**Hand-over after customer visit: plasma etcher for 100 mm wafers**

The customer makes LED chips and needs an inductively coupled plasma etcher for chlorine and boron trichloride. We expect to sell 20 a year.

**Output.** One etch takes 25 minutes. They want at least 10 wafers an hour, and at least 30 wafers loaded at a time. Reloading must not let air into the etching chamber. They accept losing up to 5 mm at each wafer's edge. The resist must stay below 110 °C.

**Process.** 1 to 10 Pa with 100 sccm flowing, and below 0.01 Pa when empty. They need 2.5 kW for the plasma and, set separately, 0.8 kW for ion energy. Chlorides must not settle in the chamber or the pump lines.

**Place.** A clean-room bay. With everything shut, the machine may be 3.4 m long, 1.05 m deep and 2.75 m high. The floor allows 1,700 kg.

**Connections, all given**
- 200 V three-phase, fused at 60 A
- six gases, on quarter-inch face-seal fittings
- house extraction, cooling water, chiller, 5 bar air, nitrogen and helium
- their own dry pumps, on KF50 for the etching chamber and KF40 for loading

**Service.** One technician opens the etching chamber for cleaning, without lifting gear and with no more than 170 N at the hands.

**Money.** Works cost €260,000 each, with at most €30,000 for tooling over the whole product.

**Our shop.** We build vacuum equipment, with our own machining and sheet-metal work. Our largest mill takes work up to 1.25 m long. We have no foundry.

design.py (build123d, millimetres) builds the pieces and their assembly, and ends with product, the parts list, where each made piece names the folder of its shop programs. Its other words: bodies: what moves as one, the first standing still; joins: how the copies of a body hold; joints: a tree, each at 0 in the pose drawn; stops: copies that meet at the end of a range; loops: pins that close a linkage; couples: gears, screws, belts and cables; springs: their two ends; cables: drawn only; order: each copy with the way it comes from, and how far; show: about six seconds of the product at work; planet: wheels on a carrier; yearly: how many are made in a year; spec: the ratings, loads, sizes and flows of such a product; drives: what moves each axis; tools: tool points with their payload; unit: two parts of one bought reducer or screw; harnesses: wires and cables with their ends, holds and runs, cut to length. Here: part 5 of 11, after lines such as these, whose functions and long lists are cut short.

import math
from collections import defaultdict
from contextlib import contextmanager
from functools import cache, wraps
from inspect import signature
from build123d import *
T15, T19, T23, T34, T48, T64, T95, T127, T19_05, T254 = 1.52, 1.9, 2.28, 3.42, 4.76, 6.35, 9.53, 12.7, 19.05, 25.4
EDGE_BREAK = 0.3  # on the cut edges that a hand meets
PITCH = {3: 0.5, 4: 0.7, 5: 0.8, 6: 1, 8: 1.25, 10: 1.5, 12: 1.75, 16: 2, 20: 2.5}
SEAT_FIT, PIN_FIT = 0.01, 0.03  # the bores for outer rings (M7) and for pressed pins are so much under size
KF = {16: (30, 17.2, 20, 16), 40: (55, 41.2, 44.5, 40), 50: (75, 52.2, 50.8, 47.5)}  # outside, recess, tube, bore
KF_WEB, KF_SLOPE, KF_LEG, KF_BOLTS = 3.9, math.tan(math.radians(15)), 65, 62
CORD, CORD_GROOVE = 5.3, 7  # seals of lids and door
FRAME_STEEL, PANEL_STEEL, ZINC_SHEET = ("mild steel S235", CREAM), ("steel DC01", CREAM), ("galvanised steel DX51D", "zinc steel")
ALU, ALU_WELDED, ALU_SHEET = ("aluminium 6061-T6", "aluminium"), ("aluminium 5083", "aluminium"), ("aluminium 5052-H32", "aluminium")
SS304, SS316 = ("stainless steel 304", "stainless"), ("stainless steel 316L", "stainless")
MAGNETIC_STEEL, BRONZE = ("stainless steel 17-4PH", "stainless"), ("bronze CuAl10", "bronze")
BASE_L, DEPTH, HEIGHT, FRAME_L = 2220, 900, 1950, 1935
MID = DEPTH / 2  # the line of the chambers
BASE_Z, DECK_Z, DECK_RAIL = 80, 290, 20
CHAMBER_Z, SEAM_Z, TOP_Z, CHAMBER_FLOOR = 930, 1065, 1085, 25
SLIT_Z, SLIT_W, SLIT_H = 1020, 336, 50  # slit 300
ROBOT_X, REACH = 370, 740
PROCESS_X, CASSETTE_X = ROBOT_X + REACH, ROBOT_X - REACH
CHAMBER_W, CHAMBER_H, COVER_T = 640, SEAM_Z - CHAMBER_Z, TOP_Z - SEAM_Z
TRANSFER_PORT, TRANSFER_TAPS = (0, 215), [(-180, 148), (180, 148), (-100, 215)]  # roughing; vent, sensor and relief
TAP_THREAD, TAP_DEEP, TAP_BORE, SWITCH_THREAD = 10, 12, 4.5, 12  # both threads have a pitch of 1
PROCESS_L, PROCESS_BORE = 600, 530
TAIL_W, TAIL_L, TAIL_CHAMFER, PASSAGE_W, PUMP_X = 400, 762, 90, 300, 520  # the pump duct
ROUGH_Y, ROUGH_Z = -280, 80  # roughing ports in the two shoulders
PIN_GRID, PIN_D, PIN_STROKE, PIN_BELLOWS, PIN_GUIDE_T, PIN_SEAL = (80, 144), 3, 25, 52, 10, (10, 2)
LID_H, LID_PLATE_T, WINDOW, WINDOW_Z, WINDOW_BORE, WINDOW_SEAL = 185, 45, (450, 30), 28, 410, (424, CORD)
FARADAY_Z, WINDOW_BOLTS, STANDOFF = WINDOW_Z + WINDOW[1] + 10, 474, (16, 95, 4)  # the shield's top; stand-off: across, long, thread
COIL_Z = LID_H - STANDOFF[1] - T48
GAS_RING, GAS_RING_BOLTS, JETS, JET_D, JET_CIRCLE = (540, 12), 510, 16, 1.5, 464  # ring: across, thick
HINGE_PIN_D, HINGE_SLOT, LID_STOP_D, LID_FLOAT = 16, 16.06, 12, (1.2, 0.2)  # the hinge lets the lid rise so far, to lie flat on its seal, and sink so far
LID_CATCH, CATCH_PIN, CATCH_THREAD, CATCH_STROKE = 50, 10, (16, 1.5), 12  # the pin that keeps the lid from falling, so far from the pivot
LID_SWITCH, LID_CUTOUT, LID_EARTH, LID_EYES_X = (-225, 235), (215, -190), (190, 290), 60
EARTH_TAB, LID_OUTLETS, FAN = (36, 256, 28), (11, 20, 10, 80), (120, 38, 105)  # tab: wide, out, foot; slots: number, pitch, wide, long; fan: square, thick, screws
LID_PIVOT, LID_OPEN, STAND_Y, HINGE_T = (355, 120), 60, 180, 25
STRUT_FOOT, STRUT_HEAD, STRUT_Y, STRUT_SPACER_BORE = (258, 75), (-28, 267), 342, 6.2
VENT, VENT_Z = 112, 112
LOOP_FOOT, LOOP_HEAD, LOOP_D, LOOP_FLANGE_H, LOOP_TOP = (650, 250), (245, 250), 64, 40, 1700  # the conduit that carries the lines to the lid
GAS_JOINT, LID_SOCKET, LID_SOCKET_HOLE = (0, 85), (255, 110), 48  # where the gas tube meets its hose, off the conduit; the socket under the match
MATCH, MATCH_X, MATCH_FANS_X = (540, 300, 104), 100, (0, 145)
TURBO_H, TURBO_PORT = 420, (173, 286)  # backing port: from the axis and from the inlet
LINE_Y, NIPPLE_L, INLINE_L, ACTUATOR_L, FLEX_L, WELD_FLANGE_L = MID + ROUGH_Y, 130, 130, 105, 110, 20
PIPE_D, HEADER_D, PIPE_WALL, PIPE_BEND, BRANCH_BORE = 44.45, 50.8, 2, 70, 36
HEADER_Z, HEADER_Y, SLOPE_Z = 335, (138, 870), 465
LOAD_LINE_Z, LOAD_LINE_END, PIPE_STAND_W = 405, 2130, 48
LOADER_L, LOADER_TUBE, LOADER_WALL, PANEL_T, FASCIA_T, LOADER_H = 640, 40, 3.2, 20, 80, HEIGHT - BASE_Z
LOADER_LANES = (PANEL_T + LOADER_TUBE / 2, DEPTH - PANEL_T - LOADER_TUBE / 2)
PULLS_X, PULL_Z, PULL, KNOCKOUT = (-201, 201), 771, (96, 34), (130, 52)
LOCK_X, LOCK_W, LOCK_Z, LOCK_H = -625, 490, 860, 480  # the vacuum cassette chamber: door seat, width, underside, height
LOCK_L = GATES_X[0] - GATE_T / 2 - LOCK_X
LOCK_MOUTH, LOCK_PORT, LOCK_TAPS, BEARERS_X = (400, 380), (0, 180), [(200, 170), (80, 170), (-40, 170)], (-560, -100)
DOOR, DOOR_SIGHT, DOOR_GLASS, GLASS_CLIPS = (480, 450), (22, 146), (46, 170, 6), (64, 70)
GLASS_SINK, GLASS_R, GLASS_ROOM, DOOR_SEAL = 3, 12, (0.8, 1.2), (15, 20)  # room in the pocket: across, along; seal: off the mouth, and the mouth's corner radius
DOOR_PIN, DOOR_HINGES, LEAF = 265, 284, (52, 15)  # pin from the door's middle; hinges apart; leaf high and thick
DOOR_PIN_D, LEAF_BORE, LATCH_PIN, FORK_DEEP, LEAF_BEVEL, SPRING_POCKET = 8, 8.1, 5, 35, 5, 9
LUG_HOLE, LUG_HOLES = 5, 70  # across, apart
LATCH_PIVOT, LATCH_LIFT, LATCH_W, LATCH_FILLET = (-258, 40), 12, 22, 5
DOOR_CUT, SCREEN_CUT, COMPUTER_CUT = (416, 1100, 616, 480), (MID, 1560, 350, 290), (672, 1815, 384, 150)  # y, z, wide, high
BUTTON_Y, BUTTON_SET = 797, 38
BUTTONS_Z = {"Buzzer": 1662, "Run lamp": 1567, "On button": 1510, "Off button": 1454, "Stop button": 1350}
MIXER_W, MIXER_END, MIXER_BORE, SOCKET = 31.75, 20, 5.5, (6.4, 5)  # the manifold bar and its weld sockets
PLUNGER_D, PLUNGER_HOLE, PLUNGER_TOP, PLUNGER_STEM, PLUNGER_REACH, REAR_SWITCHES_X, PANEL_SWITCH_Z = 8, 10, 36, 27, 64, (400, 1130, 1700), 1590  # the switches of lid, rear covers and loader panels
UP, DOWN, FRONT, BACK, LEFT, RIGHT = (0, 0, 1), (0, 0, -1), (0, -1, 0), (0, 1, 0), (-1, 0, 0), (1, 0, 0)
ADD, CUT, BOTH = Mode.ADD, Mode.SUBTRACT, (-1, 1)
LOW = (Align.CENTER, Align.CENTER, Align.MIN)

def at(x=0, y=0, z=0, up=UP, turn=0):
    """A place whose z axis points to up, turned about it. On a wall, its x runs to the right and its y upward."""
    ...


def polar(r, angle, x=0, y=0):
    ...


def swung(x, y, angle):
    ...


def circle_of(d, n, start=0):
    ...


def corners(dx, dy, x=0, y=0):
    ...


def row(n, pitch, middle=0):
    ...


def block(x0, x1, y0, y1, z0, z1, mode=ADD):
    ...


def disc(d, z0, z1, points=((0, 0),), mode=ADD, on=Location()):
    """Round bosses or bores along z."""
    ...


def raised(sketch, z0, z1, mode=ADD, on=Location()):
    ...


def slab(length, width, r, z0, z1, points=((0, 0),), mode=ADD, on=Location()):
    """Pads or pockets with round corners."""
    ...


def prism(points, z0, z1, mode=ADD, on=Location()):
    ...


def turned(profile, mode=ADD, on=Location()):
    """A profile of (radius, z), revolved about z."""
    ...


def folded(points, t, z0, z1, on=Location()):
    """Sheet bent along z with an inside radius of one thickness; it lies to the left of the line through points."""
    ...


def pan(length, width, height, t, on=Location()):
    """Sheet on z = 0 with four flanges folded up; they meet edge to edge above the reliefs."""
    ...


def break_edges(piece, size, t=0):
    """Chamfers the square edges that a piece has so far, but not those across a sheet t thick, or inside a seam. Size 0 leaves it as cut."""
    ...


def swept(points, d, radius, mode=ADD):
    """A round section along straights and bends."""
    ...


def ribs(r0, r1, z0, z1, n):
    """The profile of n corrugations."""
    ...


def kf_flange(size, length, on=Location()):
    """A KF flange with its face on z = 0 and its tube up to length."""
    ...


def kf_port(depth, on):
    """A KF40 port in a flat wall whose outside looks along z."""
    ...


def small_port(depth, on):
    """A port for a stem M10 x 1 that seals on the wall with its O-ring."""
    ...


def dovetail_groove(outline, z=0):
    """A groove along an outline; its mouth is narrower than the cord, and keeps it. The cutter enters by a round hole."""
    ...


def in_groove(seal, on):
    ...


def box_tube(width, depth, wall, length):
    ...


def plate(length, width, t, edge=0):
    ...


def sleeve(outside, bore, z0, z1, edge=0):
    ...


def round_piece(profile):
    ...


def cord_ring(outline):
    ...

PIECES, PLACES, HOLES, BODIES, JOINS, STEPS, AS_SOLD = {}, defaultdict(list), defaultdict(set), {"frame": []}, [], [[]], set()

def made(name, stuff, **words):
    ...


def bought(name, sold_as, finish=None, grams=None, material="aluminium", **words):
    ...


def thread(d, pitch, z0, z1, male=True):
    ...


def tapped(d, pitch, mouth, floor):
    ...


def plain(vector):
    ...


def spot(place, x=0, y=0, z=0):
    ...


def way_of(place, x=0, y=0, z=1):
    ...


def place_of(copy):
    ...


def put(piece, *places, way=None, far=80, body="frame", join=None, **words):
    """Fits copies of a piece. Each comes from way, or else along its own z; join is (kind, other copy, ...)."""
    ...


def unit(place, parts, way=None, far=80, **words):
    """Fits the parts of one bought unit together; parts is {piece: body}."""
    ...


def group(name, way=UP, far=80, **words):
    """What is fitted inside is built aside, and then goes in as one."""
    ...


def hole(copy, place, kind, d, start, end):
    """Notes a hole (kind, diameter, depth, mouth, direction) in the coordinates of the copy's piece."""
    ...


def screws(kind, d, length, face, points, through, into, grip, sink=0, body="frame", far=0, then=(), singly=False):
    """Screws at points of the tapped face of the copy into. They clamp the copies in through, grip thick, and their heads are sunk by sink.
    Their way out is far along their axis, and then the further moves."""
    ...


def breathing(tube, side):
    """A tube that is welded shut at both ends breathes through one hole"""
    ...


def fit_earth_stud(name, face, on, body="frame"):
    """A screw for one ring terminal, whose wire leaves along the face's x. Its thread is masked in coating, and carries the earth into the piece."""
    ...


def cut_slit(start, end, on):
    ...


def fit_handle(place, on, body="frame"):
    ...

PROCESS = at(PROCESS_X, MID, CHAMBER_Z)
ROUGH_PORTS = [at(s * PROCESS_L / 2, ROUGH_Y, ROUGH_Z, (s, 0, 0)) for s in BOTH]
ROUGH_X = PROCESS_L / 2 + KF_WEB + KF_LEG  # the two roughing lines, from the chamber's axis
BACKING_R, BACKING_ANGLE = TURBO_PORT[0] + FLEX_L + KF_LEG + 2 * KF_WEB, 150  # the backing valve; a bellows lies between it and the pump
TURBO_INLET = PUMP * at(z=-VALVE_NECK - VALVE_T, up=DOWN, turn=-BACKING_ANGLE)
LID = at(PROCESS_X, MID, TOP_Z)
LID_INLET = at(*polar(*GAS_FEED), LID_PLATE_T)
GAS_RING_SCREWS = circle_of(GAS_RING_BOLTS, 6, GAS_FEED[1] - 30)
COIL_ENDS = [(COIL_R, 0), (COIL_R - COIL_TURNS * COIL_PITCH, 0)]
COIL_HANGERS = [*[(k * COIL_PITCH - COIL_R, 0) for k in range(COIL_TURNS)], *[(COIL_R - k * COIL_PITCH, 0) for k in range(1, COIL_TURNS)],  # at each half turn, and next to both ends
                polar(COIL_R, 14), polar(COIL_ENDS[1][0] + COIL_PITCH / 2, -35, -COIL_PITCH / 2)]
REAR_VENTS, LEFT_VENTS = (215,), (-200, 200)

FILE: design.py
def fan(size, thick):
    """An axial fan with its finger guard."""
    with BuildPart() as frame:
        slab(size, size, 6, 0, thick)
        disc(size - 5, 0, thick, mode=CUT)
        disc(0.36 * size, 2, thick)
        with Locations(*[Rot(0, 0, 72 * k) * Pos(0.3 * size, 0, thick / 2 - 1) * Rot(30, 0, 0) for k in range(5)]):
            Box(0.3 * size, 0.26 * size, 1.2)
        with Locations(*[at(z=thick - 2, turn=turn) for turn in (45, 135)]):
            Box(size, 2.5, 2, align=LOW)
        for r in (0.25 * size, 0.33 * size, 0.41 * size):
            turned([(r, thick - 1.6), (r + 1.6, thick - 1.6), (r + 1.6, thick), (r, thick)])
    return frame.part


@bought("Fan", "axial fan 120 x 120 x 38 with guard, metal frame tapped M4, 220 m3/h, with stall signal, 24 V 10 W", "dark grey paint", 380)
def make_fan():
    """One cools the turbo pump. Two blow 200 m3/h over coil and window; with 200 W of loss the coil runs 45 C over the air"""
    return fan(*FAN[:2])


CUTOUT_TOP = 16


@bought("Lid cut-out", "thermal cut-out 110 C with stud M4, reset by hand, 24 V", "stainless", 8, "stainless steel 304", threads=thread(4, PITCH[4], -6, 0))
def make_lid_cutout():
    with BuildPart() as cutout:
        turned([(0, -6), (2, -6), (2, 0), (8, 0), (8, CUTOUT_TOP - 3), (3, CUTOUT_TOP - 3), (3, CUTOUT_TOP), (0, CUTOUT_TOP)])
        prism(circle_of(19.6, 6), 0, 4)
    return cutout.part


@bought("Plunger switch", f"safety plunger switch, stem M12 x 1, reach {PLUNGER_REACH}, 2 contacts that open after 2.5, 24 V", "nickel", 60, "brass C360", threads=thread(SWITCH_THREAD, 1, -PLUNGER_STEM, 0))
def make_plunger_switch():
    r, stem, tip = PLUNGER_D / 2, SWITCH_THREAD / 2, -PLUNGER_REACH
    with BuildPart() as switch:
        turned([(0, tip), (r - 1, tip), (r, tip + 1), (r, -PLUNGER_STEM), (stem, -PLUNGER_STEM), (stem, 0), (8, 0), (8, PLUNGER_TOP - 6), (3, PLUNGER_TOP), (0, PLUNGER_TOP)])
        prism(circle_of(19.6, 6), 0, 7)
    return switch.part


def fit_plunger_switch(face, reach, body="frame"):
    """Screwed in until the shut cover presses it, and locked there."""
    put("Union nut", face, far=20, body=body)
    put("Plunger switch", face * Pos(0, 0, PLUNGER_REACH - reach), body=body)


@made("Loop bracket", SS304)
def make_loop_bracket():
    with BuildPart() as bracket:
        slab(100, 210, 8, 0, T34, [(0, -5)])
        disc(LOOP_D - 8, 0, T34, mode=CUT)
        disc(SOCKET[0], 0, T34, [GAS_JOINT], CUT)  # it carries the end of the gas tube
    return bracket.part


@bought("Loop flange", "flanged fitting for corrugated conduit 64", "black plastic", 60, "PA6")
def make_loop_flange():
    r = LOOP_D / 2
    return round_piece([(r - 4, 0), (r + 15, 0), (r + 15, 4), (r + 4, 4), (r + 4, LOOP_FLANGE_H), (r, LOOP_FLANGE_H), (r, 4), (r - 4, 4)])


@bought("Lid eye", "lifting eye bolt M6 x 16, DIN 580", "stainless", 30, "stainless steel 304", threads=thread(6, PITCH[6], -16, 0))
def make_lid_eye():
    with BuildPart() as eye:
        turned([(0, -16), (3, -16), (3, 0), (8.5, 0), (8.5, 3), (5, 7), (0, 7)])
        with Locations(at(z=19, up=FRONT)):
            Torus(13, 3)
    return eye.part


STOP_PIN = swung(35, -26, -LID_OPEN)  # the hinge arm's tail meets it


@made("Hinge stand", ALU)
def make_hinge_stand():
    """Drawn about the pivot, as seen from the front."""
    low = -LID_PIVOT[1]
    with BuildPart() as stand:
        prism([(-35, low), (85, low), (85, low + 15), (62, 10), (50, 22), (-22, 22), (-35, 5)], -HINGE_T / 2, HINGE_T / 2)
        disc(HINGE_PIN_D - PIN_FIT, -HINGE_T, HINGE_T, mode=CUT)
        disc(LID_STOP_D - PIN_FIT, -HINGE_T, HINGE_T, [STOP_PIN], CUT)
        disc(CATCH_PIN + 1, -HINGE_T, HINGE_T, [polar(LID_CATCH, -LID_OPEN)], CUT)
    return stand.part


@made("Hinge foot", ALU)
def make_hinge_foot():
    return plate(120, 2 * STAND_Y - HINGE_T, T254)


@made("Hinge arm", SS304, threads=[tapped(*CATCH_THREAD, (LID_CATCH, 0, HINGE_T / 2), (LID_CATCH, 0, -HINGE_T / 2))])
def make_hinge_arm():
    """The struts hold the pin in the foot of its slot, and it is screwed tight so, with the lid flat on the seal. The vacuum draws the lid home, as drawn."""
    wall, (rise, sink) = PROCESS_L / 2 - LID_PIVOT[0], LID_FLOAT
    with BuildPart() as arm:
        prism([(wall, -85), (-36, -85), (-20, -20), (LID_CATCH + 16, -20), (LID_CATCH + 16, 10), (LID_CATCH + 6, 20), (wall, 20)], -HINGE_T / 2, HINGE_T / 2)
        fillet(arm.edges().filter_by(Axis.Z).sort_by_distance((-20, -20, 0))[0], 10)
        with BuildSketch():
            with Locations((0, (sink - rise) / 2)):
                SlotCenterToCenter(rise + sink, HINGE_SLOT, rotation=90)
        extrude(amount=HINGE_T, both=True, mode=CUT)
        disc(CATCH_THREAD[0], -HINGE_T, HINGE_T, [(LID_CATCH, 0)], CUT)
    return arm.part


INDEX_PLUNGER = "spring index plunger M16 x 1.5, hardened pin 10, stroke 12, with knob and rest position"


@bought("Lid catch", INDEX_PLUNGER, "stainless", 45, "stainless steel 303", threads=thread(*CATCH_THREAD, 1 - HINGE_T, 0))
def make_lid_catch():
    with BuildPart() as barrel:
        disc(CATCH_THREAD[0], 1 - HINGE_T, 0)
        prism(circle_of(22, 6), 0, 10)
        disc(CATCH_PIN + 0.05, -HINGE_T, 10, mode=CUT)
    return barrel.part


@bought("Lid catch pin", INDEX_PLUNGER, "black plastic", 50, "stainless steel 420")
def make_lid_catch_pin():
    """It rides on the hinge stand, and springs into its hole when the lid is open. With both struts flat it carries 3.1 kN."""
    r, tip, knob = CATCH_PIN / 2, -HINGE_T - 0.2, 10 + CATCH_STROKE
    return round_piece([(0, tip), (r - 1, tip), (r, tip + 1), (r, knob), (9, knob), (9, knob + 12), (15, knob + 16), (15, knob + 22), (11, knob + 25), (0, knob + 25)])


@made("Hinge pin", BRONZE)
def make_hinge_pin():
    r, head = HINGE_PIN_D / 2, 1.5 * HINGE_T + 0.4
    return round_piece([(0, -HINGE_T / 2), (r - 1, -HINGE_T / 2), (r, 2 - HINGE_T / 2), (r, head), (14, head), (14, head + 5), (0, head + 5)])


@bought("Lid stop", "ISO2338 12x50")
def make_lid_stop():
    return sleeve(LID_STOP_D, 0, 0, 50)


@made("Strut anchor", SS304)
def make_strut_anchor():
    with BuildPart() as anchor:
        prism([(-28, -146), (38, -146), (38, -80), (16, 14), (-16, 14), (-28, -80)], -T95 / 2, T95 / 2)
    return anchor.part


@made("Strut bracket", SS304)
def make_strut_bracket():
    with BuildPart() as bracket:
        prism([(-23, -136), (55, -136), (55, -80), (23, 28), (-23, 28)], -T95 / 2, T95 / 2)
    return bracket.part


# The lid of 80 kg weighs on each strut with 1440 N when shut and 830 N when open, against 1050 and 920 N of gas:
# it presses its seal with 60 N m, is lifted by its handles with 145 N, and stays open against its stops.
GAS_SPRING = "gas spring with eyes, 10/22, stroke 200, length 504, 850 N, damped both ways, friction brake set to 60 N"
STRUT_L = math.dist(STRUT_FOOT, STRUT_HEAD)
STRUT_ANGLE = math.degrees(math.atan2(STRUT_FOOT[1] - STRUT_HEAD[1], STRUT_FOOT[0] - STRUT_HEAD[0]))
STRUTS = [LID * at(STRUT_HEAD[0], s * STRUT_Y, STRUT_HEAD[1], FRONT, STRUT_ANGLE) for s in BOTH]


@bought("Gas spring tube", GAS_SPRING, "dark grey paint", 209, "mild steel S235")
def make_gas_spring_tube():
    with BuildPart() as tube:
        disc(22, 24, 277, on=at(up=RIGHT))
        slab(36, 16, 7.9, -5, 5, [(10, 0)])
        disc(8.1, -5, 5, mode=CUT)
        disc(10.2, 30, 257, mode=CUT, on=at(up=RIGHT))
        disc(9.96, 257, 277, mode=CUT, on=at(up=RIGHT))  # the friction collet grips the rod
    return tube.part


@bought("Gas spring rod", GAS_SPRING, "chrome", 175, "steel C45")
def make_gas_spring_rod():
    with BuildPart() as rod:
        disc(10, STRUT_L - 270, STRUT_L - 20, on=at(up=RIGHT))
        slab(36, 16, 7.9, -5, 5, [(STRUT_L - 10, 0)])
        disc(8.1, -5, 5, [(STRUT_L, 0)], CUT)
    return rod.part


STRUT_GAP = STRUT_Y - 5.1 - CHAMBER_W / 2 - T95


@made("Strut spacer", SS304)
def make_strut_spacer():
    """The screw's shoulder clamps it, so that its face takes the bending."""
    return sleeve(14, STRUT_SPACER_BORE, 0, STRUT_GAP)


@bought("Strut screw", "shoulder screw 8 x 10 with long thread M6 x 16", "stainless", 12, "stainless steel 304", threads=thread(6, 1, -9, 7))
def make_strut_screw():
    head = STRUT_GAP + 10.2
    with BuildPart() as screw:
        turned([(0, -9), (3, -9), (3, STRUT_GAP), (4, STRUT_GAP), (4, head), (6.5, head), (6.5, head + 5.5), (0, head + 5.5)])
        prism(circle_of(4.6, 6), head + 2, head + 5.5, CUT)
    return screw.part

def build_source():
    def fit(piece, place, **words):
        return put(piece, place, body="lid", **words)

    def fasten(*sizes):
        screws(*sizes, body="lid")

    pivot = LID * at(LID_PIVOT[0], 0, LID_PIVOT[1])
    with group("hinge stand"):
        foot = put("Hinge foot", LID * at(LID_PIVOT[0] + 25))
        for s in BOTH:
            stand = put("Hinge stand", pivot * at(0, s * STAND_Y, 0, FRONT), way=(0, s, 0))
            inside = s * (STAND_Y - HINGE_T / 2)
            screws("Cap", 8, 30, LID * at(LID_PIVOT[0] + 20, inside, T254 / 2, (0, s, 0)), [(x, 0) for x in row(2, 76)], [stand], foot, HINGE_T - 9, 9)
            put("Lid stop", pivot * at(STOP_PIN[0], inside, STOP_PIN[1], (0, s, 0)), join=("press", stand))
    screws("Cap", 8, 30, place_of(foot), corners(80, 250), [foot], "Top plate-1", T254 - 8, 8)

    seat = LID * Pos(*LOOP_FOOT)
    bracket = put("Loop bracket", seat)
    screws("Button", 4, 12, seat, [(x, -95) for x in row(2, 60)], [bracket], "Top plate-1", T34)
    screws("Button", 4, 8, seat * Pos(0, 0, T34), circle_of(LOOP_D + 20, 2), [put("Loop flange", seat * Pos(0, 0, T34))], bracket, 4)

    with group("source", path=[[0, 0, 260], [0, -900, 0]]):
        ring = fit("Gas ring", LID)
        for x, y in GAS_RING_SCREWS:
            fit("Pin guide seal", in_groove(PIN_SEAL, LID * at(x, y, GAS_RING[1])))
        base = fit("Lid plate", LID)
        fasten("Cap", 5, 35, LID * at(z=GAS_RING[1]), GAS_RING_SCREWS, [base], ring, LID_PLATE_T - GAS_RING[1] - 5, 5)
        fit("Tube union", LID * LID_INLET)
        fit("Window seal", in_groove(WINDOW_SEAL, LID * at(z=WINDOW_Z)))
        fit("Window", LID * at(z=WINDOW_Z))
        clamp = fit("Window clamp", LID * at(z=LID_PLATE_T))
        floor = LID * at(z=LID_PLATE_T)
        fasten("Cap", 5, 35, floor, [polar(WINDOW_BOLTS / 2, angle) for angle in (60, 120, 240, 300)], [clamp], base, FARADAY_Z - T15 - LID_PLATE_T)
        shield = fit("Faraday shield", LID * at(z=FARADAY_Z - T15))
        fasten("Cap", 5, 35, floor, circle_of(WINDOW_BOLTS, 2), [shield, clamp], base, FARADAY_Z - LID_PLATE_T)  # on PEEK: 0.6 N m, with thread locker
        fasten("Button", 5, 8, floor, circle_of(2 * EARTH_TAB[1] + EARTH_TAB[2] + 4, 2, 90), [shield], base, T15)
        fit_plunger_switch(floor * Pos(*LID_SWITCH), LID_PLATE_T, "lid")  # pressed in by the top plate, at the side far from the hinge
        hole(base, place_of(fit("Lid cut-out", floor * Pos(*LID_CUTOUT))), "tapped", 4, 0, 9)
        x, y = PROCESS_L / 2 - T95, CHAMBER_W / 2 - T95
        walls = {"Lid front wall": at(0, -y, 0, FRONT), "Lid rear wall": at(0, y, 0, BACK), "Lid left wall": at(-x, 0, 0, LEFT), "Lid hinge wall": at(x, 0, 0, RIGHT)}
        for piece, face in walls.items():
            fasten("Cap", 5, 20, LID * face, [(u, LID_PLATE_T / 2) for u in row(3, 210)], [fit(piece, LID * face)], base, T95 - 5, 5)
        for end, s in (("Lid left wall-1", -1), ("Lid hinge wall-1", 1)):
            for side, t in (("Lid front wall-1", -1), ("Lid rear wall-1", 1)):
                fasten("Cap", 4, 20, LID * at(s * x, t * (y + T95 / 2), 0, (s, 0, 0)), [(0, 70), (0, 160)], [end], side, T95)
        for wall, vents in (("Lid rear wall", REAR_VENTS), ("Lid left wall", LEFT_VENTS)):
            for u in vents:
                face = LID * walls[wall] * Pos(u, VENT_Z, T95)
                if vents is LEFT_VENTS:
                    blower = fit("Fan", face * at(z=-T95, up=DOWN), way=UP, far=LID_H)
                    fasten("Cap", 4, 20, face * Pos(0, 0, -T95), corners(FAN[2], FAN[2]), [fit("Vent screen", face), wall + "-1"], blower, T95 + 2)
                else:
                    fasten("Button", 4, 8, face, corners(FAN[2], FAN[2]), [fit("Vent screen", face)], wall + "-1", 2)
        for s, wall in zip(BOTH, ("Lid front wall-1", "Lid rear wall-1")):
            lane = s * (STAND_Y + HINGE_T + 0.2)
            arm = fit("Hinge arm", pivot * at(0, lane, 0, FRONT), way=RIGHT)
            fasten("Cap", 8, 30, LID * at(PROCESS_L / 2, lane, LID_PIVOT[1], LEFT), [(0, 5), (0, -45)], ["Lid hinge wall-1"], arm, T95)
            bracket = fit("Strut bracket", LID * at(STRUT_HEAD[0], s * (CHAMBER_W + T95) / 2, STRUT_HEAD[1], FRONT), way=(0, s, 0))
            fasten("Cap", 6, 22, LID * at(STRUT_HEAD[0] + 16, s * CHAMBER_W / 2, 156, (0, s, 0)), corners(52, 28), [bracket], wall, T95)
        rim, top, bed = LID * at(z=LID_H), LID * at(z=LID_H + T48), LID * at(z=COIL_Z)
        with group("lid roof", far=150):
            roof = fit("Lid roof", rim)
            standoffs = [fit("Coil standoff", rim * at(*point, up=DOWN), far=20) for point in COIL_HANGERS]
            with group("coil", DOWN, 150):
                coil = fit("Coil", bed)
                for point in COIL_ENDS:
                    fit("Coil post", bed * Pos(*point, T48), join=("solder", coil))  # torch-brazed with silver
            for standoff in standoffs:
                hole(roof, place_of(standoff), "tapped", STANDOFF[2], 0, T48)
                fasten("Button", STANDOFF[2], 12, place_of(standoff) * Pos(0, 0, STANDOFF[1]), [(0, 0)], [coil], standoff, T48)
        for piece, face in walls.items():
            fasten("Button", 4, 12, rim, [spot(face, u, 0, T95 / 2)[:2] for u in row(2, 360)], [roof], piece + "-1", T48)
        match = fit("Source match", top * Pos(MATCH_X, 0))
        fasten("Button", 5, 8, top, corners(180, MATCH[1] + 20, MATCH_X - 160), [match], roof, 3)
        fasten("Button", 4, 8, top * Pos(*LOOP_HEAD), circle_of(LOOP_D + 20, 2, 90), [fit("Loop flange", top * Pos(*LOOP_HEAD))], roof, 4)
        for s in BOTH:
            fit_handle(top * at(-205, s * 270), roof, "lid")
        for s, wall in zip(BOTH, ("Lid front wall-1", "Lid rear wall-1")):
            eye = place_of(fit("Lid eye", top * Pos(LID_EYES_X, s * (y + T95 / 2))))
            hole(wall, eye, "tapped", 6, T48, 19)
        fit_earth_stud("lid", top * at(*LID_EARTH, turn=180), roof, "lid")
    for k, s in enumerate(BOTH, 1):
        out = (0, s, 0)
        put("Hinge pin", pivot * at(0, s * STAND_Y, 0, out), join=("press", f"Hinge stand-{k}"))
        ends = [(LID * at(x, s * (CHAMBER_W / 2 + T95), z, out), copy, body) for (x, z), copy, body in ((STRUT_FOOT, f"Strut anchor-{k}", "frame"), (STRUT_HEAD, f"Strut bracket-{k}", "lid"))]
        for face, copy, body in ends:
            put("Strut spacer", face, body=body)
        unit(STRUTS[k - 1], {"Gas spring tube": f"strut tube {k}", "Gas spring rod": f"strut rod {k}"}, out)
        for face, copy, body in ends:
            put("Strut screw", face, body=body)
            if k == 1:
                hole(copy, face, "tapped", 6, 0, T95)
    unit(place_of("Hinge arm-1") * Pos(LID_CATCH, 0, HINGE_T / 2), {"Lid catch": "lid", "Lid catch pin": "lid catch"}, far=40)


# ======================================================================== vacuum lines
HEADER_X = PROCESS_X + ROUGH_X
NIPPLE_Z = CHAMBER_Z + ROUGH_Z - KF_LEG - KF_WEB  # upper faces of the parts of a roughing line
INLINE_Z = NIPPLE_Z - NIPPLE_L - KF_WEB
FLEX_Z = INLINE_Z - INLINE_L - KF_WEB
RISER_Z = FLEX_Z - FLEX_L - KF_WEB
BACKING_X, BACKING_Y = polar(BACKING_R, BACKING_ANGLE, PROCESS_X + PUMP_X, MID)
BACKING_Z = TURBO_INLET.position.Z - TURBO_PORT[1] - KF_LEG - KF_WEB
LOAD_LINE_Y = MID + TRANSFER_PORT[1] + 2 * KF_LEG + KF_WEB
LOAD_LINE_TOP = CHAMBER_Z - 4 * KF_LEG - 3 * KF_WEB


def centering_ring(size):
    _, recess, _, bore = (d / 2 for d in KF[size])
    lip, web = recess - 0.1, KF_WEB / 2
    half = [(bore, 4), (lip, 4), (lip, web), (lip + 1.3, web), (lip + 2.2, 2.5), (lip + 3.8, 2.5), (lip + 5.5, 1)]  # the O-ring is drawn free
    return round_piece(half + [(r, -z) for r, z in half[::-1]])


def clamp_half(size):
    outside, _, tube, _ = (d / 2 for d in KF[size])
    flank = [(r, KF_WEB / 2 + 3 + KF_SLOPE * (outside - r)) for r in (tube + 1.5, outside + 2.2)]
    with BuildPart() as half:
        turned([(r, -z) for r, z in flank] + flank[::-1] + [(tube + 1.5, 8), (outside + 6, 8), (outside + 6, -8), (tube + 1.5, -8)])
        for s in BOTH:
            block(0, 7, s * (outside + 3), s * (outside + 16), -6, 6)  # hinge and bolt lugs, without their pin and wing nut
        block(-2 * outside, 0.5, -3 * outside, 3 * outside, -9, 9, CUT)
    return half.part


@bought("Centering ring 40", "centering ring KF40, stainless with FKM O-ring", "black rubber", 11, "rubber FKM")
def make_centering_ring_40():
    return centering_ring(40)


@bought("Centering ring 16", "centering ring KF16, stainless with FKM O-ring", "black rubber", 5, "rubber FKM")
def make_centering_ring_16():
    return centering_ring(16)


@bought("Clamp half 40", "KF clamp KF32/40, two halves, hinged", "aluminium", 45)
def make_clamp_half_40():
    return clamp_half(40)


@bought("Clamp half 16", "KF clamp KF10/16, two halves, hinged", "aluminium", 25)
def make_clamp_half_16():
    return clamp_half(16)


@bought("Bulkhead clamp half", "bulkhead clamp KF40, two halves", "aluminium", 25)
def make_bulkhead_clamp_half():
    outside, tube = KF[40][0] / 2, KF[40][2] / 2
    flank = [(r, KF_WEB + 3 + KF_SLOPE * (outside - r)) for r in (tube + 1.5, outside + 0.2)]
    with BuildPart() as half:
        turned(flank + [(outside + 0.2, 0), (37.5, 0), (37.5, 10), (tube + 1.5, 10)])
        block(-40, 0.3, -40, 40, 0, 10, CUT)
    return half.part


ELBOW_PATH = [(0, 0, 10), (0, 0, KF_LEG), (0, 10 - KF_LEG, KF_LEG)]
ELBOW_OUT = at(0, -KF_LEG, KF_LEG, FRONT)
VALVE_OUT = at(KF_LEG, 0, KF_LEG, RIGHT)


@bought("Elbow", "vacuum elbow KF40", "stainless", 260, "stainless steel 304")
def make_elbow():
    with BuildPart() as elbow:
        swept(ELBOW_PATH, KF[40][2], 48)
        swept(ELBOW_PATH, KF[40][3], 48, CUT)
        kf_flange(40, 10)
        kf_flange(40, 10, ELBOW_OUT * at(up=DOWN))
    return elbow.part


def spool(length):
    kf_flange(40, length / 2)
    kf_flange(40, length / 2, at(z=length, up=DOWN))


@bought("Nipple", "vacuum nipple KF40, 130 long", "stainless", 310, "stainless steel 304")
def make_nipple():
    with BuildPart() as nipple:
        spool(NIPPLE_L)
    return nipple.part


@bought("Tee", "vacuum tee KF40", "stainless", 420, "stainless steel 304")
def make_tee():
    with BuildPart() as tee:
        spool(2 * KF_LEG)
        disc(46, KF_LEG - 26, KF_LEG + 26)
        kf_flange(40, KF_LEG, VALVE_OUT * at(up=DOWN))
        disc(KF[40][3], 0, 2 * KF_LEG, mode=CUT)
        disc(KF[40][3] - 2, -KF_LEG, 0, mode=CUT, on=VALVE_OUT)
    return tee.part


@bought("Flexible coupling", "formed bellows KF40, 110 long", "stainless", 170, "stainless steel 304")
def make_flexible_coupling():
    bore, tube = KF[40][3] / 2, KF[40][2] / 2
    with BuildPart() as coupling:
        spool(FLEX_L)
        turned([(bore, 20), *ribs(tube, 27, 20, FLEX_L - 20, 10), (bore, FLEX_L - 20)])
    return coupling.part


@bought("Roughing valve", "vacuum in-line valve KF40, air to open", "stainless", 1100, "stainless steel 304")
def make_roughing_valve():
    with BuildPart() as valve:
        spool(INLINE_L)
        disc(64, 30, INLINE_L - 30)
        disc(60, 0, ACTUATOR_L, on=at(z=INLINE_L / 2, up=RIGHT))
        disc(KF[40][3], 0, INLINE_L, mode=CUT)
    return valve.part


def weld_flange(size):
    with BuildPart() as flange:
        kf_flange(size, WELD_FLANGE_L)
    return flange.part


@bought("Weld flange 40", "vacuum weld flange KF40, short", "stainless", 60, "stainless steel 316L")
def make_weld_flange_40():
    return weld_flange(40)


@bought("Weld flange 50", "vacuum weld flange KF50, short", "stainless", 110, "stainless steel 316L")
def make_weld_flange_50():
    return weld_flange(50)


SLOPE = [(0, 50, 0), (-2 * ROUGH_X, 0, SLOPE_Z - HEADER_Z), (-2 * ROUGH_X, 0, RISER_Z - WELD_FLANGE_L - HEADER_Z)]
BRANCHES = [at(*SLOPE[0], up=tuple((Vector(SLOPE[1]) - Vector(SLOPE[0])).normalized())), at(), at(0, BACKING_Y - LINE_Y, 0, LEFT)]
BACKING_PATH = [(0, 0, 0), (0, 0, HEADER_X - BACKING_X), (0, BACKING_Z - WELD_FLANGE_L - HEADER_Z, HEADER_X - BACKING_X)]
HEADER_AXIS = at(up=BACK)
SLOPE_PATH, SLOPE_SADDLE = [spot(BRANCHES[0].inverse(), *point) for point in SLOPE], BRANCHES[0].inverse() * HEADER_AXIS  # about the pipe's long leg
LOAD_LINE = [(0, 0, LOAD_LINE_TOP - WELD_FLANGE_L - LOAD_LINE_Z), (0, 0, 0), (LOAD_LINE_END - WELD_FLANGE_L - ROBOT_X, 0, 0)]


@made("Foreline header", SS316)
def make_foreline_header():
    """It runs along y, with the right roughing line over its origin."""
    ends = [y - LINE_Y for y in HEADER_Y]
    with BuildPart() as header:
        disc(HEADER_D, *ends, on=HEADER_AXIS)
        disc(HEADER_D - 2 * PIPE_WALL, *ends, mode=CUT, on=HEADER_AXIS)
        for branch in BRANCHES:
            disc(BRANCH_BORE, 0, HEADER_D, mode=CUT, on=branch)
    return header.part


def pipe(path, saddle=HEADER_AXIS):
    with BuildPart() as tube:
        swept(path, PIPE_D, PIPE_BEND)
        swept(path, PIPE_D - 2 * PIPE_WALL, PIPE_BEND, CUT)
        if saddle is not None:
            disc(HEADER_D, -150, 150, mode=CUT, on=saddle)
    return tube.part


@made("Sloping pipe", SS316)
def make_sloping_pipe():
    return pipe(SLOPE_PATH, SLOPE_SADDLE)


@made("Roughing riser", SS316)
def make_roughing_riser():
    return pipe([(0, 0, 0), (0, 0, RISER_Z - WELD_FLANGE_L - HEADER_Z)])


@made("Backing riser", SS316)
def make_backing_riser():
    return pipe(BACKING_PATH, at(up=RIGHT))


@made("Load foreline", SS316)
def make_load_foreline():
    return pipe(LOAD_LINE, None)


@made("Header cap", SS316)
def make_header_cap():
    return sleeve(HEADER_D, 0, 0, T19)


def pipe_stand(d, high, wings=0):
    with BuildPart() as stand:
        folded([(-30, 0), (0, 0), (0, high - 14)], T23, -PIPE_STAND_W / 2 - wings, PIPE_STAND_W / 2 + wings, at(up=RIGHT))
        disc(d, -10, 10, [(0, high)], CUT, at(up=FRONT))
    return stand.part


@made("Header stand", SS304)
def make_header_stand():
    return pipe_stand(HEADER_D, HEADER_Z - DECK_Z, 16)


@made("Pipe stand", SS304)
def make_pipe_stand():
    return pipe_stand(PIPE_D, LOAD_LINE_Z - DECK_Z)


def jacket(name, watts, grams):
    return bought(name, f"heater jacket for KF40 {name.split()[0].lower()}, two halves with press studs, 200 V {watts} W, with thermocouple and thermal fuse", "white fabric", grams, "felt")


OTHER_HALF = {"Elbow": ELBOW_OUT * Rot(0, 180, 0), "Nipple": at(turn=180), "Roughing valve": at(z=INLINE_L, up=DOWN), "Flexible coupling": at(turn=180)}


def keep_half(fitting, side, studs):
    """Halves a jacket; its press studs snap into the other half."""
    stud = [(0, 1), (2.5, 1), (2.5, -3), (3.3, -3), (2, -6), (0, -6)]
    split(bisect_by=Plane(at(up=side)))
    for point in studs:
        turned(stud, on=at(*point, side))
        turned(stud, CUT, OTHER_HALF[fitting] * at(*point, side))


@jacket("Elbow jacket", 30, 75)
def make_elbow_jacket():
    path = [(0, 0, 14), (0, 0, KF_LEG), (0, 14 - KF_LEG, KF_LEG)]
    with BuildPart() as wrap:
        swept(path, 92, 48)
        swept(path, KF[40][2], 48, CUT)
        keep_half("Elbow", RIGHT, [(0, 33, 26), (0, 22, 60)])
    return wrap.part


@jacket("Nipple jacket", 40, 100)
def make_nipple_jacket():
    tube, end = KF[40][2] / 2, NIPPLE_L - 6.1
    with BuildPart() as wrap:
        turned([(34, -15), *ribs(48, 50.5, -15, end - 3, 5), (44, end - 3), (44, end), (tube, end), (tube, 6.1), (34, 6.1)])
        block(-7.1, 7.1, -44, 44, -15, 6.1, CUT)  # for the lugs of the clamp
        keep_half("Nipple", RIGHT, [(0, 36, 30), (0, 36, 100)])
    return wrap.part


@jacket("Valve jacket", 80, 220)
def make_valve_jacket():
    with BuildPart() as wrap:
        slab(168, 106, 50, -13, INLINE_L + 13, [(33, 0)])
        fillet(wrap.edges().filter_by(Plane.XY), 5)
        turned([(0, -13), (45, -13), (45, 30), (32, 30), (32, INLINE_L - 30), (45, INLINE_L - 30), (45, INLINE_L + 13), (0, INLINE_L + 13)], CUT)
        disc(60, 0, ACTUATOR_L + 2, mode=CUT, on=at(z=INLINE_L / 2, up=RIGHT))
        disc(8, 0, 2 * ACTUATOR_L, mode=CUT, on=at(z=INLINE_L / 2, up=RIGHT))  # for the air tube
        keep_half("Roughing valve", BACK, [(-41, 0, 42), (80, 0, 10)])
    return wrap.part


def bellows_wrap():
    turned([(27, 6.1), (44, 6.1), (44, 9.2), (49, 9.2), (46, 30), (48, 55), (58, 80), (78, 120), (86, 150), (82, 180), (62, 215), (40, 240), (34, 240), (34, FLEX_L - 6.1), (27, FLEX_L - 6.1)])
    block(-7.1, 7.1, -44, 44, FLEX_L - 6.1, FLEX_L + 15, CUT)  # for the lugs of the clamp
    keep_half("Flexible coupling", RIGHT, [(0, 37, 40), (0, 58, 160)])


@jacket("Bellows jacket", 90, 250)
def make_bellows_jacket():
    with BuildPart() as wrap:
        bellows_wrap()
    return wrap.part


@jacket("Bellows outlet jacket", 90, 230)
def make_bellows_outlet_jacket():
    with BuildPart() as wrap:
        bellows_wrap()
        disc(66, -1, 100, mode=CUT, on=at(z=FLEX_Z - SLOPE_Z + 2, up=RIGHT))  # the sloping pipe leaves here
    return wrap.part


def close_jacket(fitting, k, halves, side=RIGHT, turn=0, away=None):
    first = place_of(f"{fitting}-{k}") * Rot(0, 0, turn)
    copies = []
    for piece, place in zip(halves, (first, first * OTHER_HALF[fitting])):
        out = Vector(way_of(place, *side))
        copies.append(put(piece, place, path=[plain(out * 8), plain(out * 22 + Vector(away) * 26), (0, 0, 140)] if away else [plain(out * 50)]))
    JOINS.append([*copies[::-1], "snap"])


def kf_clamp(size, face, flanges, then=()):
    for half in (face * at(z=KF_WEB / 2, turn=turn) for turn in (0, 180)):
        put(f"Clamp half {size}", half, path=[way_of(half, 30, 0, 0), *then], join=("clamp", *flanges))


def put_fitting(piece, place, way):
    return put("Vacuum angle valve body" if piece == "Angle valve" else piece, place, way=way, far=20)


def kf_fit(size, face, other, piece, inlet=Location()):
    """Clamps a fitting to the KF flange of the copy other, whose face looks along z."""
    put(f"Centering ring {size}", face * at(z=KF_WEB / 2), far=20)
    copy = put_fitting(piece, face * at(z=KF_WEB) * inlet, way_of(face))
    kf_clamp(size, face, (other, copy))
    return copy


def kf_wall(face, wall, piece, turn=0):
    put("Centering ring 40", face * at(z=KF_WEB / 2), far=20)
    copy = put_fitting(piece, face * at(z=KF_WEB), way_of(face))
    for side in (face * Rot(0, 0, turn), face * Rot(0, 0, turn + 180)):
        screws("Cap", 5, 20, side, [polar(KF_BOLTS / 2, a) for a in row(3, 60)], [put("Bulkhead clamp half", side, way=way_of(side, 1, 0, 0), far=30)], wall, 10, singly=True)
    return copy


def fit_angle_valve(face, wall):
    return kf_wall(face, wall, "Angle valve", 90)


def hang_roughing_lines():
    for side, port, turn in zip(BOTH, ROUGH_PORTS, (180, 115)):
        x, copy = PROCESS_X + side * ROUGH_X, kf_wall(PROCESS * port, "Process chamber-1", "Elbow", 90)
        for piece, z in (("Nipple", NIPPLE_Z), ("Roughing valve", INLINE_Z), ("Flexible coupling", FLEX_Z)):
            copy = kf_fit(40, at(x, LINE_Y, z + KF_WEB, DOWN, 90), copy, piece, Rot(0, 0, turn - 90))
        k = 1 + (side > 0)
        close_jacket("Elbow", k, ["Elbow jacket"] * 2, away=(side, 0, 0))
        close_jacket("Nipple", k, ["Nipple jacket"] * 2, turn=90 - turn)
        close_jacket("Roughing valve", k, ["Valve jacket"] * 2, BACK)


RISERS = [(PROCESS_X - ROUGH_X, LINE_Y, RISER_Z), (HEADER_X, LINE_Y, RISER_Z), (BACKING_X, BACKING_Y, BACKING_Z)]


def build_foreline():
    origin = at(HEADER_X, LINE_Y, HEADER_Z)
    with group("foreline", path=[[0, 0, 20], [220, 0, 0], [0, 0, 700], [0, -1000, 0]]):
        header = put("Foreline header", origin)
        put("Header cap", at(HEADER_X, HEADER_Y[0], HEADER_Z, FRONT), join=("weld", header))
        put("Weld flange 50", at(HEADER_X, HEADER_Y[1] + WELD_FLANGE_L, HEADER_Z, FRONT), way=BACK, join=("weld", header))
        for piece, branch, top in zip(("Sloping pipe", "Roughing riser", "Backing riser"), BRANCHES, RISERS):
            put("Weld flange 40", at(*top, DOWN), way=UP, join=("weld", put(piece, origin * branch, join=("weld", header))))
        stands = [put("Header stand", at(HEADER_X, y, DECK_Z), way=DOWN, join=("weld", header)) for y in (340, 760)]
    with group("load foreline", path=[[0, -10, 20], [2000, 0, 0]]):
        line = put("Load foreline", at(ROBOT_X, LOAD_LINE_Y, LOAD_LINE_Z))
        put("Weld flange 40", at(ROBOT_X, LOAD_LINE_Y, LOAD_LINE_TOP, DOWN), way=UP, join=("weld", line))
        put("Weld flange 40", at(LOAD_LINE_END, LOAD_LINE_Y, LOAD_LINE_Z, LEFT), way=RIGHT, join=("weld", line))
        stands.append(put("Pipe stand", at(1720, LOAD_LINE_Y, DECK_Z, turn=90), way=DOWN, join=("weld", line)))
    for stand, span in zip(stands, (32, 32, 16)):
        screws("Button", 5, 8, place_of(stand), [(s * span, -18) for s in BOTH], [stand], "Deck-1", T23)
    put("Centering ring 40", *[at(x, y, z + KF_WEB / 2) for x, y, z in RISERS + [(ROBOT_X, LOAD_LINE_Y, LOAD_LINE_TOP)]], far=20)


def close_lines():
    for k, (riser, upper) in enumerate(zip(RISERS, ("Flexible coupling-1", "Flexible coupling-2", "Vacuum angle valve body-1")), 1):
        kf_clamp(40, at(*riser, turn=90 * (k == 2)), (f"Weld flange 40-{k}", upper), [(0, 80, 0), (0, 0, 60), (0, 250, 0)] if riser[1] > MID else [])
    close_jacket("Flexible coupling", 1, ("Bellows jacket", "Bellows outlet jacket"))
    close_jacket("Flexible coupling", 2, ["Bellows jacket"] * 2, turn=-25)
    kf_clamp(40, at(ROBOT_X, LOAD_LINE_Y, LOAD_LINE_TOP), ("Weld flange 40-4", "Tee-1"))


def hang_load_line(valve):
    elbow = kf_fit(40, at(ROBOT_X, LOAD_LINE_Y - KF_LEG - KF_WEB, CHAMBER_Z - KF_WEB - KF_LEG, BACK), valve, "Elbow")
    fit_hose_end(kf_fit(40, place_of(elbow) * ELBOW_OUT, elbow, "Tee"))


def fit_hose_end(fitting):
    """One end of the metal hose that pumps the cassette chamber."""
    kf_fit(40, place_of(fitting) * VALVE_OUT, fitting, "Weld flange 40")


# ======================================================================== loader
LOCK = at(CASSETTE_X, MID, LOCK_Z)
DOOR_SEAT = at(LOCK_X, MID, LOCK_Z + LOCK_H / 2, LEFT)
FASCIA = at(-LOADER_L - FASCIA_T, MID, BASE_Z + LOADER_H / 2, RIGHT)
LOADER_SPAN = DEPTH - 2 * PANEL_T - 2 * LOADER_TUBE


@made("Loader post", FRAME_STEEL)
def make_loader_post():
    return box_tube(LOADER_TUBE, LOADER_TUBE, LOADER_WALL, LOADER_H - T15)


@made("Dock post", FRAME_STEEL)
def make_dock_post():
    tube = box_tube(LOADER_TUBE, LOADER_TUBE, LOADER_WALL, LOADER_H - T15)
    with BuildPart() as post:
        add(tube)
        disc(SWITCH_THREAD, -LOADER_TUBE, LOADER_TUBE, [(0, PANEL_SWITCH_Z - BASE_Z)], CUT, at(up=FRONT))
    return post.part


@made("Loader side rail", FRAME_STEEL)
def make_loader_side_rail():
    return box_tube(LOADER_TUBE, LOADER_TUBE, LOADER_WALL, LOADER_L - 2 * LOADER_TUBE)


@made("Loader cross rail", FRAME_STEEL)
def make_loader_cross_rail():
    return breathing(box_tube(LOADER_TUBE, LOADER_TUBE, LOADER_WALL, LOADER_SPAN), FRONT)


@made("Loader bearer", FRAME_STEEL)
def make_loader_bearer():
    return box_tube(LOADER_TUBE, LOADER_TUBE, LOADER_WALL, LOADER_SPAN + 2 * LOADER_TUBE)


@made("Loader roof", PANEL_STEEL)
def make_loader_roof():
    return plate(LOADER_L, DEPTH - 2 * PANEL_T, T15)


@made("Computer shelf", PANEL_STEEL)
def make_computer_shelf():
    return plate(400, DEPTH - 2 * PANEL_T, T23)


@made("Side panel", PANEL_STEEL)
def make_side_panel(edge=EDGE_BREAK):
    with BuildPart() as panel:
        pan(LOADER_L - 2, LOADER_H, PANEL_T, T19)
        disc(7, 0, T19, [(x, 95) for x in row(2, LOADER_L - LOADER_TUBE)], CUT)
        slab(KNOCKOUT[0] - 8, 2, 0.9, 0, T19, [(0, KNOCKOUT[1] - LOADER_H / 2)], CUT)  # knock-out for cables
        slab(2, KNOCKOUT[1] - 12, 0.9, 0, T19, [(x, 7 + (KNOCKOUT[1] - LOADER_H) / 2) for x in row(2, KNOCKOUT[0])], CUT)
        break_edges(panel, edge, T19)
        slab(*PULL, 1, 0, T19, [(x, PULL_Z - BASE_Z - LOADER_H / 2) for x in PULLS_X], CUT)
    return panel.part


@bought("Recessed pull", "recessed pull 102 x 40, snap-in", "black plastic", 18, "ABS")
def make_recessed_pull():
    width, high = PULL[0] - 0.2, PULL[1] - 0.2
    with BuildPart() as pull:
        slab(width + 6, high + 6, 2, 0, 1.5)
        slab(width, high, 1, -17, 0)
        for s in BOTH:
            prism([(s * high / 2, -7), (s * high / 2, -T19 - 0.1), (s * (high / 2 + 0.6), -T19 - 0.1)], -15, 15, on=at(up=RIGHT))
        slab(width - 3, high - 3, 1, -15.5, 1.5, mode=CUT)
    return pull.part


@bought("Panel knob", "knurled knob screw M5 x 8 on a shoulder 8 x 20, head 18", "black plastic", 12, "PA6", threads=thread(5, 0.8, -PANEL_T - 8, -PANEL_T))
def make_panel_knob():
    return round_piece([(0, -PANEL_T - 8), (2.5, -PANEL_T - 8), (2.5, -PANEL_T), (4, -PANEL_T), (4, 0), (6, 0), (6, 4), (9, 5), (9, 12), (7, 14), (0, 14)])


def on_fascia(y, z, *_):
    return y - MID, z - BASE_Z - LOADER_H / 2

@made("Fascia", PANEL_STEEL)
def make_fascia(edge=EDGE_BREAK):
    with BuildPart() as fascia:
        pan(DEPTH, LOADER_H, FASCIA_T, T19)
        for window, r in ((DOOR_CUT, 25), (SCREEN_CUT, 4), (COMPUTER_CUT, 2), ((BUTTON_Y, BUTTONS_Z["Run lamp"], 46, 44), 1), ((58, 1780, 16, 28), 7)):
            slab(*window[2:], r, 0, T19, [on_fascia(*window)], CUT)
        for name, d in (("Buzzer", 70), ("On button", 42), ("Off button", 42), ("Stop button", 88)):
            disc(d, 0, T19, [on_fascia(BUTTON_Y, BUTTONS_Z[name])], CUT)
        break_edges(fascia, edge, T19)
        disc(6, 0, T19, [on_fascia(50, 1797), on_fascia(50, 1762), on_fascia(58, 1757)], CUT)  # for a light tower
    return fascia.part


def reveal(width, high, r):
    """One half of the strip round a window."""
    with BuildPart() as strip:
        slab(width + 2 * T15, high + 2 * T15, r + T15, 0, 15)
        slab(width, high, r, 0, 15, mode=CUT)
        block(-width, width, -0.1, high, 0, 15, CUT)
    return strip.part


@made("Door reveal", PANEL_STEEL)
def make_door_reveal():
    return reveal(*DOOR_CUT[2:], 25)


@made("Screen reveal", PANEL_STEEL)
def make_screen_reveal():
    return reveal(*SCREEN_CUT[2:], 4)


def hat(width, high, length, t, brim=14):
    x = width / 2
    with BuildPart() as section:
        folded([(-x - brim, 0), (-x, 0), (-x, high), (x, high), (x, 0), (x + brim, 0)], t, -length / 2, length / 2, at(up=FRONT))
    return section.part


@made("Screen bracket", PANEL_STEEL)
def make_screen_bracket():
    return hat(SCREEN_CUT[2] + 24, 60, 140, T15)


@made("Button plate", PANEL_STEEL)
def make_button_plate():
    blank = hat(104, BUTTON_SET - T19, 420, T19)
    with BuildPart() as carrier:
        add(blank)
        disc(22.3, 0, BUTTON_SET + T19, [(0, z - BUTTONS_Z["On button"]) for z in BUTTONS_Z.values()], CUT)
    return carrier.part


TAB_HOLE = LOADER_LANES[0] - T19 - 28


@made("Fascia tab", PANEL_STEEL)
def make_fascia_tab():
    return plate(56, 100, T64)


MONITOR = "touch monitor 15 inch, VESA 100, 24 V 20 W"


@bought("Monitor", MONITOR, "#50545e plastic", 3500, "ABS")
def make_monitor():
    with BuildPart() as monitor:
        slab(SCREEN_CUT[2] + 8, SCREEN_CUT[3] + 8, 6, 0, 44)
        slab(331, 255, 2, 42, 44, mode=CUT)  # the step of the bezel
        slab(305, 229, 1, 37, 44, mode=CUT)  # screen
    return monitor.part


@bought("Computer", "industrial desktop computer, 100 V 250 W", "#d9b56a plastic", 8000, "steel DC01")
def make_computer():
    with BuildPart() as computer:
        slab(330, 140, 5, -370, 0, [(0, 70)])
        for z in (42, 90):
            slab(290, 20, 1, -1.5, 0, [(0, z)], CUT)  # drive bays
        disc(14, -2, 2, [(140, 14), (136, 42)])
    return computer.part


def operator(profile, tail=((0, -45), (10, -45), (10, -13))):
    """A device for a 22 mm panel hole; profile is what stands before the panel, and tail holds its contacts."""
    return round_piece([*tail, (11, -13), (11, 0), *profile])


M22 = thread(22, 1.5, -13, 0)


@bought("On button", "push button 22 mm, flush, green, 1 NO", "green plastic", 25, "PA6", threads=M22)
def make_on_button():
    return operator([(15, 0), (15, 20), (12.5, 20), (12.5, 22), (0, 22)])


@bought("Off button", "push button 22 mm, flush, red, 1 NC", "red plastic", 25, "PA6", threads=M22)
def make_off_button():
    return operator([(15, 0), (15, 20), (12.5, 20), (12.5, 22), (0, 22)])


@bought("Buzzer", "panel sounder 66, for a 22 mm hole, 24 V 2 W", "black plastic", 80, "ABS", threads=M22)
def make_buzzer():
    return operator([(33, 0), *[(33 - 3 * k, 33 - k % 2) for k in range(12)]])


@bought("Run lamp", "square signal lamp 38, for a 22 mm hole, 24 V 0.5 W", "white plastic", 30, "PC", threads=M22)
def make_run_lamp():
    with BuildPart() as lamp:
        disc(20, -45, 0)
        disc(22, -13, 0)
        slab(38, 38, 2, 0, 20)
    return lamp.part


def fit_operator(piece, face):
    if piece == "Stop button":
        unit(face * Pos(0, 0, 2), {"Emergency stop body": "frame", "Emergency stop head": "frame"})
        put("Panel nut", face * at(z=-T19, up=DOWN), far=15)
        put("Emergency stop contacts", face * Pos(0, 0, 2), way=way_of(face, z=-1), far=15)
    else:
        put(piece, face)
        put("Panel nut", face * at(z=-T19, up=DOWN), far=50)


@made("Lock floor", ALU_WELDED)
def make_lock_floor():
    with BuildPart() as floor:
        block(LOCK_X + T254 - CASSETTE_X, LOCK_X + LOCK_L - T254 - CASSETTE_X, -LOCK_W / 2, LOCK_W / 2, 0, T19_05)
        disc(30, 0, T19_05, mode=CUT)
        kf_port(T19_05, at(*LOCK_PORT, up=DOWN))
    return floor.part


@made("Lock roof", ALU_WELDED)
def make_lock_roof():
    with BuildPart() as roof:
        Box(LOCK_L - 2 * T254, LOCK_W, T19_05, align=LOW)
        for x, y in LOCK_TAPS:
            small_port(T19_05, at(x, y, T19_05))
    return roof.part


@made("Lock side", ALU_WELDED)
def make_lock_side():
    return plate(LOCK_L - 2 * T254, LOCK_H - 2 * T19_05, T19_05)


def rounded(size, grow, r):
    with BuildSketch() as outline:
        RectangleRounded(size[0] + 2 * grow, size[1] + 2 * grow, r + grow)
    return outline.sketch


@made("Lock front", ALU_WELDED)
def make_lock_front():
    with BuildPart() as front:
        block(-LOCK_W / 2, LOCK_W / 2, -LOCK_H / 2, LOCK_H / 2, -T254, 0)
        raised(rounded(LOCK_MOUTH, 0, DOOR_SEAL[1]), -T254, 0, CUT)
        dovetail_groove(rounded(LOCK_MOUTH, *DOOR_SEAL))
    return front.part


@made("Lock back", ALU_WELDED)
def make_lock_back():
    with BuildPart() as back:
        block(-LOCK_W / 2, LOCK_W / 2, 0, LOCK_H, -T254, 0)
        cut_slit(-T254, 0, at(0, SLIT_Z - LOCK_Z))
    return back.part


@bought("Door seal", "vulcanised O-ring cord 5.3, FKM, 1620 long", "black rubber", 65, "rubber FKM")
def make_door_seal():
    return cord_ring(rounded(LOCK_MOUTH, *DOOR_SEAL))


@bought("Sight seal", "vulcanised O-ring cord 5.3, FKM, 355 long", "black rubber", 14, "rubber FKM")
def make_sight_seal():
    return cord_ring(rounded(DOOR_SIGHT, 6, 10))


LATCH_SPRING = at(5 - DOOR[0] / 2, 0, 10, LEFT)
LATCH_SPRING_L = 5 - DOOR[0] / 2 - LATCH_PIVOT[0] - 3


@made("Door", ALU)
def make_door():
    with BuildPart() as door:
        Box(*DOOR, T254, align=LOW)
        chamfer(door.edges().filter_by(Axis.Z), 10)
        raised(rounded(DOOR_SIGHT, 0, 10), 0, T254, CUT)
        raised(rounded(DOOR_SIGHT, 9.5, 10) - rounded(DOOR_SIGHT, 2.5, 10), T254 - GLASS_SINK - 0.75 * CORD, T254, CUT)
        slab(DOOR_GLASS[0] + GLASS_ROOM[0], DOOR_GLASS[1] + GLASS_ROOM[1], GLASS_R, T254 - GLASS_SINK, T254, mode=CUT)
        disc(SPRING_POCKET, 0, 6, mode=CUT, on=LATCH_SPRING)
    return door.part


@made("Door glass", ("borosilicate glass 3.3", "clear"))
def make_door_glass():
    with BuildPart() as glass:
        slab(*DOOR_GLASS[:2], GLASS_R, -GLASS_SINK, DOOR_GLASS[2])
    return glass.part


@made("Glass clip", ("acetal (POM)", "black plastic"))
def make_glass_clip():
    return round_piece([(0, 0), (8.5, 0), (8.5, DOOR_GLASS[2]), (12, DOOR_GLASS[2]), (12, 10), (0, 10)])


DOOR_AXIS = at(DOOR_PIN, 0, T254 + LEAF[1] / 2)


@made("Door hinge block", SS304)
def make_door_hinge_block():
    """Drawn about the pin, which runs along y; the leaf's tail stops on its web at 90 degrees."""
    half = LEAF[0] / 2 + 0.1
    with BuildPart() as fork:
        block(-20, 20, -43, 43, -58, 12)
        block(-20, 20, -half, half, 12 - FORK_DEEP, 12, CUT)
        slab(2 * half, 60, 6, -LEAF[1] / 2, 20, [(0, -12)], CUT, at(up=RIGHT))
        disc(DOOR_PIN_D - PIN_FIT, -43, 43, mode=CUT, on=at(up=BACK))
        disc(LUG_HOLE, 0, 12, [(0, y) for y in row(2, LUG_HOLES)], CUT)  # a cross hole in each lug
    return fork.part
